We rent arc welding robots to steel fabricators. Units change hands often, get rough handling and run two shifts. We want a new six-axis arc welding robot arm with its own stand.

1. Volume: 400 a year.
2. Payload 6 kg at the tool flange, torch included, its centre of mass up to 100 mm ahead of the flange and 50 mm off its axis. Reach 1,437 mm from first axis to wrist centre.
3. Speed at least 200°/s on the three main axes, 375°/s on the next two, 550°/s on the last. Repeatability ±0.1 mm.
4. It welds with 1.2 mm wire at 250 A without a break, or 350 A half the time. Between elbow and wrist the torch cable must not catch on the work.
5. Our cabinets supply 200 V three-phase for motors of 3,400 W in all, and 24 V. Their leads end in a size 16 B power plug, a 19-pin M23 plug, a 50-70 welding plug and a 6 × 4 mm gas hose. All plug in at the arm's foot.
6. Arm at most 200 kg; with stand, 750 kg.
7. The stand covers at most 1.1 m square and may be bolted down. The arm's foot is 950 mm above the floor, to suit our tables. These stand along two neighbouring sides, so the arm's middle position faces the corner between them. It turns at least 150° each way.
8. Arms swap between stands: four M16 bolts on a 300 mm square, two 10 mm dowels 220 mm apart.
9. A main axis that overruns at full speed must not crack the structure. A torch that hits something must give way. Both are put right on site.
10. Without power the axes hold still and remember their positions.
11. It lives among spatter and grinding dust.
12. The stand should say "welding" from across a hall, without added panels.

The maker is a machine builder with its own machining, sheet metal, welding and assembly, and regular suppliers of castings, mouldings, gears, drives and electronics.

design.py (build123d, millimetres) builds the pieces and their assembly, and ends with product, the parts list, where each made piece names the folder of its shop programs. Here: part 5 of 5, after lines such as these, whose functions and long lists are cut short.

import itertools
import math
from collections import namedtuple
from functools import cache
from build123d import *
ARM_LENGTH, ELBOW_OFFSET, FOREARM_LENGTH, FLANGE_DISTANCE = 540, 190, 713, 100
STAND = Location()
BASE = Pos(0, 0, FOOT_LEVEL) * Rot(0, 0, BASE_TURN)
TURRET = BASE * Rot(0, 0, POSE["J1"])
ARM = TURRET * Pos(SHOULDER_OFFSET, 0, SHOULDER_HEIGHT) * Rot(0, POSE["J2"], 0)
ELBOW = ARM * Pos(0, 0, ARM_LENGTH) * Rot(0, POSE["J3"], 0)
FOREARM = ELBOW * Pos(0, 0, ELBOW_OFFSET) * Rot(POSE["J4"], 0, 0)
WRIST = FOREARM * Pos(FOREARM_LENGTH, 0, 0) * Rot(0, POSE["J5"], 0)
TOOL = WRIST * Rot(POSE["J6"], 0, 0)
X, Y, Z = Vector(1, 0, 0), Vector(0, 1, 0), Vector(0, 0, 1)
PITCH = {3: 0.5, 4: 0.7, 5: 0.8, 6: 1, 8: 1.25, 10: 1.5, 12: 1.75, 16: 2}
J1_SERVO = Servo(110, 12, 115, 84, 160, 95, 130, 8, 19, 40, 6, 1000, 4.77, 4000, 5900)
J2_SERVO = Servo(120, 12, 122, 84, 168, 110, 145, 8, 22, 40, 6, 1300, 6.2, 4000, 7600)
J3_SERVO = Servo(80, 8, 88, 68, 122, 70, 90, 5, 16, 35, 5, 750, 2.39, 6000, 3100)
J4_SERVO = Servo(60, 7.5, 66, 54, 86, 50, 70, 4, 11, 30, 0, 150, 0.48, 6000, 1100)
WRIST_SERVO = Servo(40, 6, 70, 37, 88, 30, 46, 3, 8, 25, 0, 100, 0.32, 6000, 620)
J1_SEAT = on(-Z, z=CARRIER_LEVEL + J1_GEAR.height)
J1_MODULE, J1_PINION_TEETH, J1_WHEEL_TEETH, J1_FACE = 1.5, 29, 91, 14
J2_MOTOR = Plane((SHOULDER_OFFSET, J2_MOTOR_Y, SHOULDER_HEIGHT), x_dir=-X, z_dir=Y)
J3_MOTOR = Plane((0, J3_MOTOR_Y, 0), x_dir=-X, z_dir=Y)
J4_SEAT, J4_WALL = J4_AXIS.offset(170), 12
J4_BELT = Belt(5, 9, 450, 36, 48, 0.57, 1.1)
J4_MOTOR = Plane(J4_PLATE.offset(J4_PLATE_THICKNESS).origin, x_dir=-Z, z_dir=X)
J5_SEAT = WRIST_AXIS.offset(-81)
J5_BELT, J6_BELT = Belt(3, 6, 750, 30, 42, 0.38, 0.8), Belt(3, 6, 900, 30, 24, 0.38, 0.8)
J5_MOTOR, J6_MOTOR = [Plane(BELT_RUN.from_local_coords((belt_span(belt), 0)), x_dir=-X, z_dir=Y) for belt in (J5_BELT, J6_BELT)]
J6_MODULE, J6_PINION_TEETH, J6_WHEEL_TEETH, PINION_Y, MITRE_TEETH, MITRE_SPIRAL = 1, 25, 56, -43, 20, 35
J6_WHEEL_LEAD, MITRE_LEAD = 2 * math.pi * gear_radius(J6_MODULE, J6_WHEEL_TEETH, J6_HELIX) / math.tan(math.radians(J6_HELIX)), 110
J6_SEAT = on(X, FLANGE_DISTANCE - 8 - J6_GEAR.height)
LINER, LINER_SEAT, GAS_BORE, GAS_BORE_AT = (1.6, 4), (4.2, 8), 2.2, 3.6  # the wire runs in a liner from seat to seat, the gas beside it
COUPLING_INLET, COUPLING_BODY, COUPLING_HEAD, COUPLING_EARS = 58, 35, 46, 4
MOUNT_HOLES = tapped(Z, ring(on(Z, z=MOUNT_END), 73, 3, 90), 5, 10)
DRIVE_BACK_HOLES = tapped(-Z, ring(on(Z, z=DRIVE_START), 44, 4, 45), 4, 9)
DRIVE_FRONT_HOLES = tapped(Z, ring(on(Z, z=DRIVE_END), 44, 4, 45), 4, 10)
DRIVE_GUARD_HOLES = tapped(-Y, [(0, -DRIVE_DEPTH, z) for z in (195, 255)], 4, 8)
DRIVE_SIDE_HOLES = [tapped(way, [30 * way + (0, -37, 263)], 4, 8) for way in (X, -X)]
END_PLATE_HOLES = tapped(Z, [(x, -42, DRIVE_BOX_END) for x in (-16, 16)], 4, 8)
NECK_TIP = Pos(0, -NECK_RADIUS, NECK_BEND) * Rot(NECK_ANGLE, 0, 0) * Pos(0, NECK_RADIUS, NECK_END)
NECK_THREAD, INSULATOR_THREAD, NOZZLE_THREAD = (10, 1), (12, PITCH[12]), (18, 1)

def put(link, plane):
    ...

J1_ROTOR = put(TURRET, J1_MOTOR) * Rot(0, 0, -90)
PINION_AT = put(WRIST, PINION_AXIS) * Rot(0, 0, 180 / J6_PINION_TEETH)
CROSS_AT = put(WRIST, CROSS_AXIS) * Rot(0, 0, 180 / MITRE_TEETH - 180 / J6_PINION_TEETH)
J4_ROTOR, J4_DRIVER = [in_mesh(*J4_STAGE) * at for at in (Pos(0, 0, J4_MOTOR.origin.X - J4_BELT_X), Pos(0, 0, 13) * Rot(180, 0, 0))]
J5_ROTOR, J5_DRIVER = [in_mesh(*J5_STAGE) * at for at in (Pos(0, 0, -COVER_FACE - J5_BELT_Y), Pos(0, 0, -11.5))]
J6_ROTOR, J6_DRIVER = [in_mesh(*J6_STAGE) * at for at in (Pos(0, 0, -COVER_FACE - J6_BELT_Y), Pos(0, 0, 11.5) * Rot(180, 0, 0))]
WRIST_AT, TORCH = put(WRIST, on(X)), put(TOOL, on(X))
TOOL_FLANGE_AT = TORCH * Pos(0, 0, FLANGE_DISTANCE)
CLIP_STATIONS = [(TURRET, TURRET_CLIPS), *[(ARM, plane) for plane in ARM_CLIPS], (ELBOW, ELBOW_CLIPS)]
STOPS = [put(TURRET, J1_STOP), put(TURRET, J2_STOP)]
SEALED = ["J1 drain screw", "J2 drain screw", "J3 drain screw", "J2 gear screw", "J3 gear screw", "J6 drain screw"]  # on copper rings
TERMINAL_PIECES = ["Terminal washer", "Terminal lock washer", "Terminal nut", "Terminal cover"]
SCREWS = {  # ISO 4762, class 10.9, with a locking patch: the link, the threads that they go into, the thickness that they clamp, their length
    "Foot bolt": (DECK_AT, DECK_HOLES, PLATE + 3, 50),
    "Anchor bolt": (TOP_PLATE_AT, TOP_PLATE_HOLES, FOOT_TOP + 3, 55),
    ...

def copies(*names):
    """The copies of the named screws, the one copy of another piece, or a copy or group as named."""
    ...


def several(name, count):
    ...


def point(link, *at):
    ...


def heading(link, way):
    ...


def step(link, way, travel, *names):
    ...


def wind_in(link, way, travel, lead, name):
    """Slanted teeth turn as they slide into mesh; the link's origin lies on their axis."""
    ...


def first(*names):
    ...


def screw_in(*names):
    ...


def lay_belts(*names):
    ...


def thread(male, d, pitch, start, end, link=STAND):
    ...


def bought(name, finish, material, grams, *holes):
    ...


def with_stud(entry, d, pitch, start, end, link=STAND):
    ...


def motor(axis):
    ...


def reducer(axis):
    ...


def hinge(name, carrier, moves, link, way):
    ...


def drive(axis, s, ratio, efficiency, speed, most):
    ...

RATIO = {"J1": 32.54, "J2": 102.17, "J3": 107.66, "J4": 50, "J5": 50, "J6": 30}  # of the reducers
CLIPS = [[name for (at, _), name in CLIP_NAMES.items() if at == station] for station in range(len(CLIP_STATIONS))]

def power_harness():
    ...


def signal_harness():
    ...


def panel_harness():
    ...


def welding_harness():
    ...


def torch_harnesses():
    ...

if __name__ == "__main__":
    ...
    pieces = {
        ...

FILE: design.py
        "Neck jacket": {**bought("strip-wound stainless steel armour hose 14.4 x 16, cut to length", "stainless steel", "stainless steel 304", 24), "flexible": True},
        "Neck spacer": bought("insulating spacer ring 14.4 x 16 x 4, PTFE", "white plastic", "PTFE", 0.3),
        "Insulator": {
            **bought("gas nozzle insulator for 350 A torches, glass-mica core for 500 C between brass threads", "#8f8148 paint", "brass", 45),
            "threads": [thread(False, *INSULATOR_THREAD, 7, 34), thread(True, *NOZZLE_THREAD, 32, 42)]},
        "Collision mount": bought("insulating collision mount with switch 24 V, hollow, tilts 10 degrees", "black paint", "aluminium", 520, MOUNT_HOLES),
        "Pull drive": bought("torch wire pull unit 24 V 40 W, insulated, with two gas-tight contact sockets for 350 A", "#5d6366 paint", "aluminium", 780, DRIVE_BACK_HOLES, DRIVE_FRONT_HOLES, DRIVE_GUARD_HOLES, *DRIVE_SIDE_HOLES, END_PLATE_HOLES),
        **{name: {**bought(f"wire liner for the {name.split()[0].lower()}, close-wound steel spiral 4 x 1.6, cut to length", "bright steel", "spring steel", grams), "flexible": True} for name, grams in [
            ("Neck liner", 16), ("Wrist liner", 6)]},
        "Contact tip": with_stud(bought("contact tip M6 x 40 for wire of 1.2", "copper", "copper", 14), 6, 1, 56, 48),
        "Washer": {"bought": "ISO7089 M16"},
        "Foot dowel": {"bought": "ISO2338 10x24"},
        "Carrier dowel": bought("diamond locating pin DIN 6321 C 8 x 10, shank 6 x 9, hardened", "ground steel", "steel", 4.5),
        "Dowel": {"bought": "ISO2338 4x10"},
        "Torch dowel": bought("diamond locating pin DIN 6321 C 6 x 7, shank 4 x 6, hardened", "ground steel", "steel", 1.5),
        "Cross pin": bought("slotted spring pin ISO 8752 2 x 12, heavy duty, 2.82 kN", "oiled spring steel", "spring steel", 0.2),
        "Post stud": {"bought": "ROD M10x30"},
        "Pinion set screw": {"bought": "ISO4026 M5x6"},
        "Pulley set screw": {"bought": "ISO4026 M4x5"},
        "Plug set screw": with_stud(bought("set screw with dog point ISO 4028 M5 x 8, with locking patch", "blackened steel", "steel", 0.8), 5, PITCH[5], 0, -5.5),
        "Neck set screw": with_stud(bought("set screw with dog point ISO 4028 M8 x 16", "blackened steel", "steel", 4), 8, PITCH[8], 0, -12),
        "Blanking screw": with_stud(bought("insulating set screw M8 x 6, nylon", "black plastic", "PA6", 0.3), 8, PITCH[8], 0, -6),
        **{name: {"bought": f"ISO4762 M{holes.d}x{length}", **({"finish": "zinc steel"} if "bolt" in name else {})} for name, (_, holes, _, length) in SCREWS.items()},
    }

    bodies = {
        "base": copies("Deck", "Base"),
        "turret": copies(
            "Turret", "J1 reducer case", "J1 O-ring", "J1 motor O-ring", "J1 seal", *motor("J1"), "J1 case screw", "J1 motor screw", *several("Stop pin", 2), *several("Stop pad", 2),
            "J2 reducer case", "J2 O-ring", "J2 seal", *motor("J2"), "J2 case screw", "J2 motor screw", *several("Grease nipple", 2),
            "J1 drain screw", "J2 drain screw", *several("Sealing ring", 2),
            "Post stud", "Liner post", "Side bracket", "Side bracket screw", *CLIPS[0], "Turret clip screw", "Tie bar-2", "Turret bar screw",
            "Trunk comb", "Trunk comb screw", "Side tab", "Side tab screw", "Liner coupling", "Liner coupling nut", "Post stud-2", "Loop fender"),
        "lower arm": copies(
            "Lower arm", "J2 reducer output", "J3 reducer output", "J2 carrier screw", "J3 carrier screw", *several("Core cap", 3),
            *several("Carrier O-ring", 2), "Carrier dowel-2", "Carrier dowel-3", "J2 clamp ring", "J3 clamp ring", *CLIPS[1], *CLIPS[2], "Lower clip screw", "Upper clip screw"),
        "elbow": copies(
            "Elbow housing", "J3 reducer case", "J3 O-ring", "J3 seal", *motor("J3"), "J3 case screw", "J3 motor screw", "Stop pad-3", "Stop dowel", "Dowel-4", "Dowel-5",
            "Grease nipple-3", "Connector guard", "Guard screw", "Clip plate", "Clip plate screw", *CLIPS[3], "Elbow clip screw", "Tie bar-3", "Elbow bar screw",
            "Feeder plate", "Feeder plate screw", "Wire feeder", "Feeder motor", "Feeder motor screw", "Feeder screw", "Cable plug-1", "Plug set screw-1",
            "Weld lug", *TERMINAL_PIECES, "Terminal cover screw", "J3 drain screw", "Sealing ring-3", "J4 motor plate", *motor("J4"), "J4 motor screw", "J4 plate screw",
            "Motor hood", "Hood screw", "J4 belt", "J4 reducer case", "J4 case screw", "Belt cover", "Belt cover screw", "J4 bearing outer ring"),
        "forearm": copies(
            "Forearm", "J4 reducer output", "J4 flange", "J4 shaft", *several("J4 bush", 2), "J4 bearing inner ring", "J4 retaining ring", "J4 flange screw", "Root screw",
            "Forearm cover", "Cover screw", "Forearm comb", "Forearm bar screw", "Cable hoop", *several("Wrist motor plate", 2), "Motor plate screw", *motor("J5"), *motor("J6"),
            "J5 motor screw", "J6 motor screw", "J5 belt", "J6 belt", "J5 reducer case", "J5 case screw", "Dowel-3", *several("Hoop foot", 2), "Hoop screw",
            "Guide bush", "Guide tube"),
        "wrist": copies(
            "Wrist bracket", "J5 reducer output", "Wrist bracket screw", "Quill", *several("Bearing outer ring", 4), "Bevel lid", "Lid screw",
            *several("Dowel", 2), "Wrist housing", "Wrist housing screw", "J6 reducer case", "J6 case screw", "Coupling stator", "Coupling screw",
            "Bearing cartridge", "J6 seal", "Grease nipple-4", "J6 drain screw", "Sealing ring-6", "Cable plug-2", "Plug set screw-2"),
        "torch": copies(
            "Tool flange", "J6 reducer output", "Tool flange screw", "Torch dowel-3", "Coupling rotor", "Rotor insulator", "Collision mount", "Mount screw", "Torch flange",
            "Torch flange screw", "Pull drive", "Drive screw", "Drive guard", "Drive guard screw", "Drive end plate", "End plate screw",
            "Torch nose", "Nose screw", "Torch neck", "Neck liner", "Neck set screw", "Diffuser", "Contact tip", "Insulator", "Nozzle",
            *several("Torch dowel", 2), "Torch link", "Neck plug", "Neck O-ring", "Neck sleeve", "Neck jacket", *several("Neck spacer", 2), "Blanking screw",
            "Wrist liner", "Left cheek screw", "Right cheek screw"),
        "J1 input": copies("J1 reducer input", "J1 wheel", "J1 wheel screw"),
        "J1 rotor": copies("J1 rotor", "J1 pinion", "Pinion set screw"),
        "J2 rotor": copies("J2 rotor", "J2 reducer input", "J2 gear screw", "Sealing ring-4"),
        "J3 rotor": copies("J3 rotor", "J3 reducer input", "J3 gear screw", "Sealing ring-5"),
        "J4 input": copies("J4 reducer input", "J4 pulley", "J4 pulley screw"),
        "J4 rotor": copies("J4 rotor", "J4 motor pulley", "Pulley set screw-1"),
        "J5 input": copies("J5 reducer input", "J5 pulley", "J5 pulley disc", "J5 pulley screw"),
        "J5 rotor": copies("J5 rotor", "Wrist motor pulley-1", "Pulley set screw-2"),
        "J6 input": copies("J6 reducer input", "J6 wheel", "J6 wheel screw"),
        "J6 pinion": copies("Pinion shaft", "Mating mitre gear", "Cross pin-3", "Bearing inner ring-3", "Bearing inner ring-4"),
        "J6 cross shaft": copies("Cross shaft", "Mitre gear-1", *several("Cross pin", 2), *several("Bearing inner ring", 2), "Shim ring", "J6 pulley"),
        "J6 rotor": copies("J6 rotor", "Wrist motor pulley-2", "Pulley set screw-3"),
    }

    def bearing(k):
        return f"Bearing outer ring-{k}", f"Bearing inner ring-{k}"

    def belt_motor(axis, link, plane, plate, pulley, at, k):
        return {"group": f"{axis} motor", "steps": [
            first(*motor(axis), f"{axis} rotor"), step(link, -plane.z_dir, 40, plate), *screw_in(f"{axis} motor screw"),
            step(link, -plane.z_dir, 30, pulley), step(at, X, 20, f"Pulley set screw-{k}")]}

    def seal_in(name):
        link, holes, *_ = SCREWS[name]
        return [step(link, holes.way, 10, f"Sealing ring-{SEALED.index(name) + 1}"), *screw_in(name)]

    def cycloid(axis, link):
        return [
            {"group": f"{axis} gear", "steps": [first(*reducer(axis)[:2]), step(link, Y, 30, f"{axis} O-ring")]},
            {"group": f"{axis} motor", "steps": [first(*motor(axis), f"{axis} rotor"), step(link, -Y, 45, f"{axis} reducer input"), *seal_in(f"{axis} gear screw")]},
            step(link, -Y, 70, f"{axis} seal"), step(link, -Y, 60, f"@{axis} gear"), *screw_in(f"{axis} case screw"),
            *seal_in(f"{axis} drain screw"), step(link, Y, 75, f"@{axis} motor"), *screw_in(f"{axis} motor screw")]

    turret_steps = [
        first("Turret"), step(TURRET, Z, 100, "Tie bar-2"), step(TURRET, Z, 110, "Turret bar screw"),
        {"group": "J1 gear", "steps": [first(*reducer("J1")), step(TURRET, Z, 30, "J1 O-ring"), step(TURRET, Z, 20, "J1 wheel"), *screw_in("J1 wheel screw")]},
        step(TURRET, -Z, 50, "@J1 gear"), *screw_in("J1 case screw"), step(TURRET, Z, 20, "J1 seal"),
        *[step(at, Z, 70, f"{name}-{k + 1}") for k, at in enumerate(STOPS) for name in ("Stop pin", "Stop pad")],
        {"group": "J1 motor", "steps": [first(*motor("J1"), "J1 rotor"), step(TURRET, -Z, 35, "J1 pinion"), step(J1_ROTOR, X, 15, "Pinion set screw")]},
        *seal_in("J1 drain screw"), step(TURRET, Z, 10, "J1 motor O-ring"), step(TURRET, Z, 50, "@J1 motor"), *screw_in("J1 motor screw"), *cycloid("J2", TURRET),
        step(TURRET, Z, 15, "Grease nipple-1", "Post stud"), step(TURRET, Y, 10, "Grease nipple-2", "Side bracket", "Side tab", "Trunk comb"),
        *screw_in("Side bracket screw", "Side tab screw", "Trunk comb screw"), step(TURRET, Z, 20, "Liner coupling"), step(TURRET, -Z, 15, "Liner coupling nut"),
        step(TURRET, Z, 320, "Liner post"), step(TURRET, -Y, 15, "Post stud-2"), step(TURRET, -Y, 25, "Loop fender"),
    ]
    wrist_steps = [
        first("Wrist bracket"), step(WRIST, X, 15, "J6 seal"), step(WRIST, -X, 10, "Grease nipple-4"), *seal_in("J6 drain screw"),
        {"group": "pinion", "steps": [  # each bearing is pressed on by its inner ring; its outer ring slides into the adhesive
            first("Pinion shaft"), step(WRIST, -X, 35, *bearing(3)), step(WRIST, -X, 35, "Bearing cartridge"), step(WRIST, -X, 20, *bearing(4)),
            step(WRIST, -X, 15, "Mating mitre gear"), step(PINION_AT, X, 20, "Cross pin-3")]},
        step(WRIST, X, 40, "@pinion"),
        {"group": "quill", "steps": [
            first("Cross shaft"), step(WRIST, Y, 20, *bearing(1)), step(WRIST, Y, 20, "Mitre gear-1"), step(CROSS_AT, X, 20, "Cross pin-1"),
            step(WRIST, -Y, 90, "Quill"), step(WRIST, -Y, 30, *bearing(2))]},
        wind_in(CROSS_AT, Z, 25, -MITRE_LEAD, "@quill"), step(WRIST, X, 15, *several("Dowel", 2)), step(WRIST, X, 20, "Wrist housing"), *screw_in("Wrist housing screw"),
        {"group": "J6 gear", "steps": [first(*reducer("J6")), step(WRIST, -X, 15, "J6 wheel"), *screw_in("J6 wheel screw")]},
        wind_in(WRIST, X, 45, -J6_WHEEL_LEAD, "@J6 gear"), *screw_in("J6 case screw"), step(WRIST, X, 70, "Tool flange"), *screw_in("Tool flange screw"), step(WRIST, X, 10, "Torch dowel-3"),
    ]
    forearm_steps = [
        first("Forearm"), step(FOREARM, Y, 55, *reducer("J5")), step(FOREARM, -Y, 15, "J5 pulley"), step(FOREARM, -Y, 15, "J5 pulley disc"),
        *screw_in("J5 case screw", "J5 pulley screw"),
        {"group": "wrist", "steps": wrist_steps}, step(FOREARM, Y, 85, "@wrist"), *screw_in("Wrist bracket screw"),
        {"put": ["Bevel lid-1"], "path": [heading(WRIST, 10 * Y), heading(WRIST, -90 * X)]}, *screw_in("Lid screw"),
        step(WRIST, -Y, 25, "Shim ring"), step(WRIST, -Y, 25, "J6 pulley"), step(CROSS_AT, X, 20, "Cross pin-2"),
        {"put": ["Forearm comb-1"], "path": [heading(FOREARM, Vector(-4, -20, 20)), heading(FOREARM, -45 * Y)]}, *screw_in("Forearm bar screw"),
        belt_motor("J5", FOREARM, J5_MOTOR, "Wrist motor plate-1", "Wrist motor pulley-1", J5_DRIVER, 2), step(FOREARM, -Y, 95, "@J5 motor"),
        belt_motor("J6", FOREARM, J6_MOTOR, "Wrist motor plate-2", "Wrist motor pulley-2", J6_DRIVER, 3), step(FOREARM, -Y, 95, "@J6 motor"),
        *screw_in("Motor plate screw"), lay_belts("J5 belt", "J6 belt"),
        {"group": "hoop", "steps": [first("Cable hoop"), step(FOREARM, -Y, 10, *several("Hoop foot", 2))]},
        step(FOREARM, Y, 30, "@hoop"), *screw_in("Hoop screw"), step(FOREARM, -X, 10, "Dowel-3"), step(FOREARM, -X, 80, "Guide bush"),
        {"group": "J4 flange", "steps": [first("J4 flange"), step(FOREARM, -X, 25, "J4 shaft"), step(FOREARM, X, 85, "J4 bush-2")]},
        {"group": "J4 gear", "steps": [first(*reducer("J4")), step(FOREARM, -X, 10, "J4 pulley"), step(FOREARM, X, 150, "@J4 flange"), *screw_in("J4 pulley screw", "J4 flange screw")]},
        step(FOREARM, -X, 15, "@J4 gear"), *screw_in("Root screw"),
    ]

    elbow_steps = [
        first("Elbow housing"), *cycloid("J3", ELBOW), step(ELBOW, Y, 10, "Grease nipple-3", "Connector guard"), *screw_in("Guard screw"),
        step(ELBOW, -Y, 50, "Stop dowel"), step(ELBOW, -Y, 25, "Stop pad-3"), step(ELBOW, -X, 10, "Dowel-4", "Dowel-5"),
        step(ELBOW, X, 10, "Clip plate"), *screw_in("Clip plate screw"),
        belt_motor("J4", ELBOW, J4_MOTOR, "J4 motor plate", "J4 motor pulley", J4_DRIVER, 1), step(ELBOW, X, 40, "@J4 motor"), *screw_in("J4 plate screw"),
    ]
    torch_steps = [
        first("Torch flange"), step(TORCH, -Z, 10, "Torch dowel-1"), step(TORCH, Z, 10, "Torch dowel-2"),
        step(TORCH, Z, 10, "Pull drive"), step(TORCH, Z, 30, "Torch nose"), *screw_in("Drive screw", "Nose screw"),
    ]
    neck_steps = [  # sleeve, rings and armour hose are slid over the bent and soldered conductor from its tip
        {"group": "conductor", "steps": [first("Torch neck"), step(TORCH, -Z, 20, "Neck plug")]},
        first("@conductor"), {"put": ["Neck sleeve-1"], "along": "Torch neck-1"},
        *[{"put": copies(name), "along": "Neck sleeve-1"} for name in ("Neck spacer-1", "Neck jacket")], step(TORCH * NECK_TIP, Z, 10, "Neck spacer-2"),
        step(TORCH, -Z, 10, "Neck O-ring"), {"put": ["Neck liner-1"], "in_place": "threaded"},
        *[step(TORCH * NECK_TIP, Z, 95, name) for name in ("Diffuser", "Contact tip", "Insulator", "Nozzle")],
    ]
    robot_steps = [
        first("Base"), step(BASE, Z, 90, "J1 carrier O-ring", "Carrier dowel-1"), {"group": "turret", "steps": turret_steps}, step(BASE, Z, 90, "@turret"), *screw_in("J1 carrier screw"),
        {"group": "tube", "steps": [first("Cable tube"), step(BASE, Z, 140, "Tube O-ring"), step(BASE, -Z, 15, "Tube bush-1"), step(BASE, Z, 15, "Tube bush-2")]},
        step(BASE, -Z, 230, "@tube"), step(BASE, -Z, 35, "Tie bar-1"), *screw_in("Tube screw", "Base bar screw"), step(BASE, -Z, 70, "Base comb"), *screw_in("Base comb screw"),
        {"group": "lower arm", "steps": [first("Lower arm"), step(ARM, Y, 20, *several("Core cap", 3), *several("Carrier O-ring", 2), "Carrier dowel-2", "Carrier dowel-3")]},
        step(ARM, -Y, 40, "@lower arm"), step(ARM, -Y, 40, "J2 clamp ring"), *screw_in("J2 carrier screw"),
        {"group": "elbow", "steps": elbow_steps}, step(ARM, Y, 60, "@elbow"), step(ARM, -Y, 40, "J3 clamp ring"), *screw_in("J3 carrier screw"),
        {"group": "forearm", "steps": forearm_steps}, step(ELBOW, X, 145, "@forearm"), *screw_in("J4 case screw"), lay_belts("J4 belt"),
        step(ELBOW, -X, 20, "J4 retaining ring"), step(ELBOW, -X, 15, "J4 bearing outer ring", "J4 bearing inner ring"),
        step(ELBOW, -X, 20, "Belt cover"), *screw_in("Belt cover screw"), step(ELBOW, -X, 85, "J4 bush-1"), step(ELBOW, -X, 235, "Guide tube"),
        step(ELBOW, Z, 10, "Tie bar-3"), *screw_in("Elbow bar screw"),
        {"group": "feeder", "steps": [
            first("Wire feeder"), step(ELBOW, Y, 30, "Feeder motor"), step(ELBOW, -Y, 25, "Feeder plate"), *screw_in("Feeder motor screw", "Feeder screw")]},
        step(ELBOW, Y, 15, "@feeder"), *screw_in("Feeder plate screw"),
        step(TORCH, Z, 30, "Collision mount"), *screw_in("Mount screw"),
        {"group": "coupling", "steps": [first("Coupling stator", "Coupling rotor", "Rotor insulator"), step(WRIST, -X, 80, "Cable plug-2"), step(WRIST, -Z, 15, "Plug set screw-2")]},
        step(WRIST, -X, 105, "@coupling"), *screw_in("Coupling screw"), step(TORCH, Z, 60, "Torch link"), step(TORCH, Z, 90, "Wrist liner"),
        {"group": "torch", "steps": torch_steps}, step(TORCH, Z, 35, "@torch"), *screw_in("Torch flange screw"),
        step(TORCH, -Y, 70, "Drive guard"), step(TORCH, Z, 10, "Drive end plate"), *screw_in("Drive guard screw", "Left cheek screw", "Right cheek screw", "End plate screw"),
        {"group": "neck", "steps": neck_steps}, step(TORCH, Z, 110, "@neck"), step(TORCH, Y, 30, "Neck set screw"), step(TORCH, Y, 15, "Blanking screw"),
        {"put": ["Cable plug-1"], "path": [heading(FOREARM, 400 * X), heading(FOREARM, 150 * Y)]}, step(ELBOW, Z, 15, "Plug set screw-1"),
        *[step(link, plane.z_dir, 20, *names) for (link, plane), names in zip(CLIP_STATIONS, CLIPS)],  # each is opened again for its harness
        *screw_in("Turret clip screw", "Lower clip screw", "Upper clip screw", "Elbow clip screw"),
        step(ELBOW, -Y, 25, "Weld lug"), step(BASE, -X, 10, "Panel gasket"),  # the harnesses are laid now; their service loops reach the panel while it is still off
        step(BASE, -X, 75, "Earth lock washer-3"), step(BASE, -X, 85, "Base earth screw"),
        *[step(ELBOW, -Y, 40, name) for name in TERMINAL_PIECES], *screw_in("Terminal cover screw"),
        {"group": "panel", "steps": [
            first("Connector panel"), step(BASE, -X, 45, "Power socket", "Signal socket", "Weld socket", "Gas inlet"), step(BASE, X, 25, "Gas inlet nut"),
            *screw_in("Power socket screw", "Signal socket screw", "Weld socket screw", "Earth screw"),
            *[step(BASE, X, 20, f"{name}-{k}") for k in (1, 2) for name in ("Earth lock washer", "Earth nut")]]},
        step(BASE, -X, 45, "@panel"), *screw_in("Panel screw"),
        {"group": "battery", "steps": [first("Battery cover"), step(BASE, X, 10, *several("Standoff", 4)), step(BASE, X, 10, "Battery board"), *screw_in("Board screw")]},
        step(BASE, -X, 45, "@battery"), *screw_in("Battery cover screw"),
        step(ELBOW, Y, 80, "Motor hood"), *screw_in("Hood screw"), step(FOREARM, -Y, 45, "Forearm cover"), *screw_in("Cover screw"),
    ]

    product = {
        "name": "Six-axis arc welding robot on a twisted steel pedestal",
        "yearly": 400,
        "pieces": pieces,
        "bodies": bodies,
        "joins": [
            *[[side, cross, "weld"] for side in several("Side beam", 2) for cross in several("Cross beam", 2)],  # all welds are MAG fillets
            *[["Deck-1", beam, "weld"] for beam in several("Side beam", 2) + several("Cross beam", 2)],
            ["Foot plate-1", "Pedestal shell-1", "weld"], ["Top plate-1", "Pedestal shell-1", "weld"],
            *[[dowel, "Top plate-1", "press"] for dowel in several("Foot dowel", 2)],
            ["J1 seal-1", "Turret-1", "press"], ["J2 seal-1", "Turret-1", "press"], ["J3 seal-1", "Elbow housing-1", "press"], ["J6 seal-1", "Wrist bracket-1", "press"],
            *[[bush, "Cable tube-1", "snap"] for bush in several("Tube bush", 2)], *[[bush, "J4 shaft-1", "press"] for bush in several("J4 bush", 2)],
            *[[pin, "Turret-1", "glue"] for pin in several("Stop pin", 2)], ["Stop dowel-1", "Elbow housing-1", "press"],
            *[[pad, pin, "glue"] for pad, pin in zip(several("Stop pad", 3), [*several("Stop pin", 2), "Stop dowel-1"])],
            *[[pin, seat, "press"] for pin, seat in zip(several("Carrier dowel", 3), copies("Base", "Lower arm", "Lower arm"))],
            *[[cap, "Lower arm-1", "snap"] for cap in several("Core cap", 3)],
            ["J4 shaft-1", "J4 flange-1", "press"], ["J4 bearing inner ring-1", "J4 shaft-1", "glue"],
            *[[foot, "Cable hoop-1", "weld"] for foot in several("Hoop foot", 2)], ["Guide bush-1", "Forearm-1", "glue"], ["Guide tube-1", "Guide bush-1", "glue"],
            ["Bearing cartridge-1", "Wrist bracket-1", "glue"], ["Neck plug-1", "Torch neck-1", "solder"],  # hard solder
            *[[outer, seat, "glue"] for outer, seat in zip(several("Bearing outer ring", 4), 2 * ["Quill-1"] + 2 * ["Bearing cartridge-1"])],
            *[[inner, seat, "press"] for inner, seat in zip(several("Bearing inner ring", 4), 2 * ["Cross shaft-1"] + 2 * ["Pinion shaft-1"])],
            *[[pin, seat, "press"] for pin, seat in zip(several("Cross pin", 3), copies("Cross shaft", "Cross shaft", "Pinion shaft"))],
            *[[pin, seat, "press"] for pin, seat in zip(several("Dowel", 5), copies("Wrist bracket", "Wrist bracket", "Forearm", "Elbow housing", "Elbow housing"))],
            *[[pin, seat, "press"] for pin, seat in zip(several("Torch dowel", 3), copies("Torch flange", "Torch flange", "Tool flange"))],
        ],
        "joints": [
            hinge("J1", "base", "turret", TURRET, Z),
            hinge("J2", "turret", "lower arm", ARM, Y),
            hinge("J3", "lower arm", "elbow", ELBOW, Y),
            hinge("J4", "elbow", "forearm", FOREARM, X),
            hinge("J5", "forearm", "wrist", WRIST, Y),
            hinge("J6", "wrist", "torch", TOOL_FLANGE_AT, Z),
            *[hinge(name, carrier, name, at, Z) for name, carrier, at in [
                ("J1 input", "turret", TURRET * Pos(J1_SEAT.origin)), ("J1 rotor", "turret", J1_ROTOR),
                ("J2 rotor", "turret", put(TURRET, J2_MOTOR)), ("J3 rotor", "elbow", put(ELBOW, J3_MOTOR)),
                ("J4 input", "elbow", put(ELBOW, J4_SEAT)), ("J4 rotor", "elbow", put(ELBOW, J4_MOTOR)),
                ("J5 input", "forearm", put(FOREARM, J5_SEAT)), ("J5 rotor", "forearm", put(FOREARM, J5_MOTOR)),
                ("J6 input", "wrist", put(WRIST, J6_SEAT)), ("J6 pinion", "wrist", PINION_AT),
                ("J6 cross shaft", "wrist", CROSS_AT), ("J6 rotor", "forearm", J6_DRIVER)]],
        ],
        "couples": [
            {"follows": "J1 input", "drive": "J1", "ratio": -RATIO["J1"], "between": copies("J1 reducer input", "J1 reducer case"), "unit": True},
            {"follows": "J1 rotor", "drive": "J1 input", "ratio": -J1_WHEEL_TEETH / J1_PINION_TEETH, "between": copies("J1 pinion", "J1 wheel")},
            {"follows": "J2 rotor", "drive": "J2", "ratio": RATIO["J2"], "between": copies("J2 reducer input", "J2 reducer output"), "unit": True},
            {"follows": "J3 rotor", "drive": "J3", "ratio": -RATIO["J3"], "between": copies("J3 reducer input", "J3 reducer case"), "unit": True},
            *[{"follows": f"{axis} input", "drive": axis, "ratio": -RATIO[axis], "between": copies(f"{axis} reducer input", f"{axis} reducer output"), "unit": True} for axis in ("J4", "J5", "J6")],
            {"follows": "J4 rotor", "drive": "J4 input", "between": copies("J4 motor pulley", "J4 pulley"), "belt": "J4 belt-1"},
            {"follows": "J5 rotor", "drive": "J5 input", "between": copies("Wrist motor pulley-1", "J5 pulley"), "belt": "J5 belt-1"},
            {"follows": "J6 pinion", "drive": "J6 input", "ratio": -J6_WHEEL_TEETH / J6_PINION_TEETH, "between": copies("Pinion shaft", "J6 wheel")},
            {"follows": "J6 cross shaft", "drive": "J6 pinion", "ratio": -1, "between": copies("Mitre gear", "Mating mitre gear")},
            {"follows": "J6 rotor", "drive": "J6 cross shaft", "between": copies("Wrist motor pulley-2", "J6 pulley"), "belt": "J6 belt-1"},
        ],
        "drives": [
            drive("J1", J1_SERVO, RATIO["J1"] * J1_WHEEL_TEETH / J1_PINION_TEETH, 0.8, 225, 1225),
            drive("J2", J2_SERVO, RATIO["J2"], 0.8, 225, 1500),
            drive("J3", J3_SERVO, RATIO["J3"], 0.8, 225, 612),
            drive("J4", J4_SERVO, RATIO["J4"] * J4_BELT.driven / J4_BELT.driver, 0.67, 425, 92),
            drive("J5", WRIST_SERVO, RATIO["J5"] * J5_BELT.driven / J5_BELT.driver, 0.67, 425, 56),
            {**drive("J6", WRIST_SERVO, RATIO["J6"] * J6_WHEEL_TEETH / J6_PINION_TEETH * J6_BELT.driven / J6_BELT.driver, 0.62, 629, 25), "with": "J5"},
        ],
        "tools": [{"on": "Tool flange-1", "at": point(TOOL, FLANGE_DISTANCE, 0, 0), "payload_kg": 6}],
        # Supply, from the controller and the welding source in their own cabinets:
        #   200 V three-phase, one fused servo amplifier for each motor (amps in MOTORS): power socket, harness Power, with earth from the socket's leading contact to each motor, the base and the panel
        #   24 V 3.6 A, one brake output for each motor: harness Power; the stop buttons cut amplifiers and brake outputs, and the brakes fall in
        #   24 V 6.2 A, the wire feed amplifier, for feeder, pull drive and gas valve: harnesses Power and Torch cable, the slip rings, harness Torch lead
        #   24 V 0.05 A, the stop input, through the torch's collision switch: the same way
        #   5 V 0.5 A and one serial pair for each encoder: signal socket, harness Panel, battery board, harness Signal; 3.6 V from the board's fused cell; the screens are earthed at the board
        #   welding current, 250 A without end or 350 A for half the time, and shielding gas: harnesses Welding and Torch cable
        #   wire from a drum: plugged in at the feeder's back, then harness Torch cable
        "harnesses": [power_harness(), signal_harness(), panel_harness(), welding_harness(), *torch_harnesses()],
        "order": [
            first("Side beam-1"), step(STAND, X, 50, *several("Cross beam", 2)), step(STAND, X, 50, "Side beam-2"), step(STAND, Z, 50, "Deck"),
            {"group": "pedestal", "steps": [first("Foot plate"), step(STAND, Z, 50, "Pedestal shell"), step(STAND, Z, 50, "Top plate"), step(STAND, Z, 20, *several("Foot dowel", 2))]},
            step(STAND, Z, 50, "@pedestal"), step(STAND, Z, 10, *several("Washer", 4)), *screw_in("Foot bolt"),
            {"group": "robot", "steps": robot_steps}, step(STAND, Z, 50, "@robot"),
            *[{"put": names[k::2], "path": [heading(BASE, 65 * Z), heading(BASE, 600 * side)]} for names in (several("Washer", 8)[4:], copies("Anchor bolt")) for k, side in enumerate((-Y, Y))],
        ],
        "show": [
            {"move": {"J1": -45, "J2": 62, "J3": -16, "J4": 8, "J5": -44, "J6": -11}, "seconds": 1.5},
            {"move": {"J1": 30, "J2": 72, "J3": -36, "J4": 8, "J5": -34, "J6": -11}, "seconds": 1.5, "steady": True},
            {"move": {"J1": 130, "J2": 62, "J3": -26, "J4": 58, "J5": -14, "J6": -71}, "seconds": 1.8},
            {"move": {"J1": 0, "J2": 0, "J3": 0, "J4": 0, "J5": 0, "J6": 0}, "seconds": 1.5},
        ],
        "spec": {
            "grams": 650000,  # 170 kg of robot, and an estimate of 480 kg for the stand
            "volts": 200,
            "watts": 3400,
            "flows": [{"of": "argon", "bar": 0.3, "in": point(WRIST_AT, GAS_BORE_AT, 0, COUPLING_INLET + 2), "out": point(TORCH * NECK_TIP, 5.5, 0, 86), "bore": 2}],
            "loads": [{"on": "Tool flange-1", "newtons": 180}],  # the payload at three times its weight
        },
    }
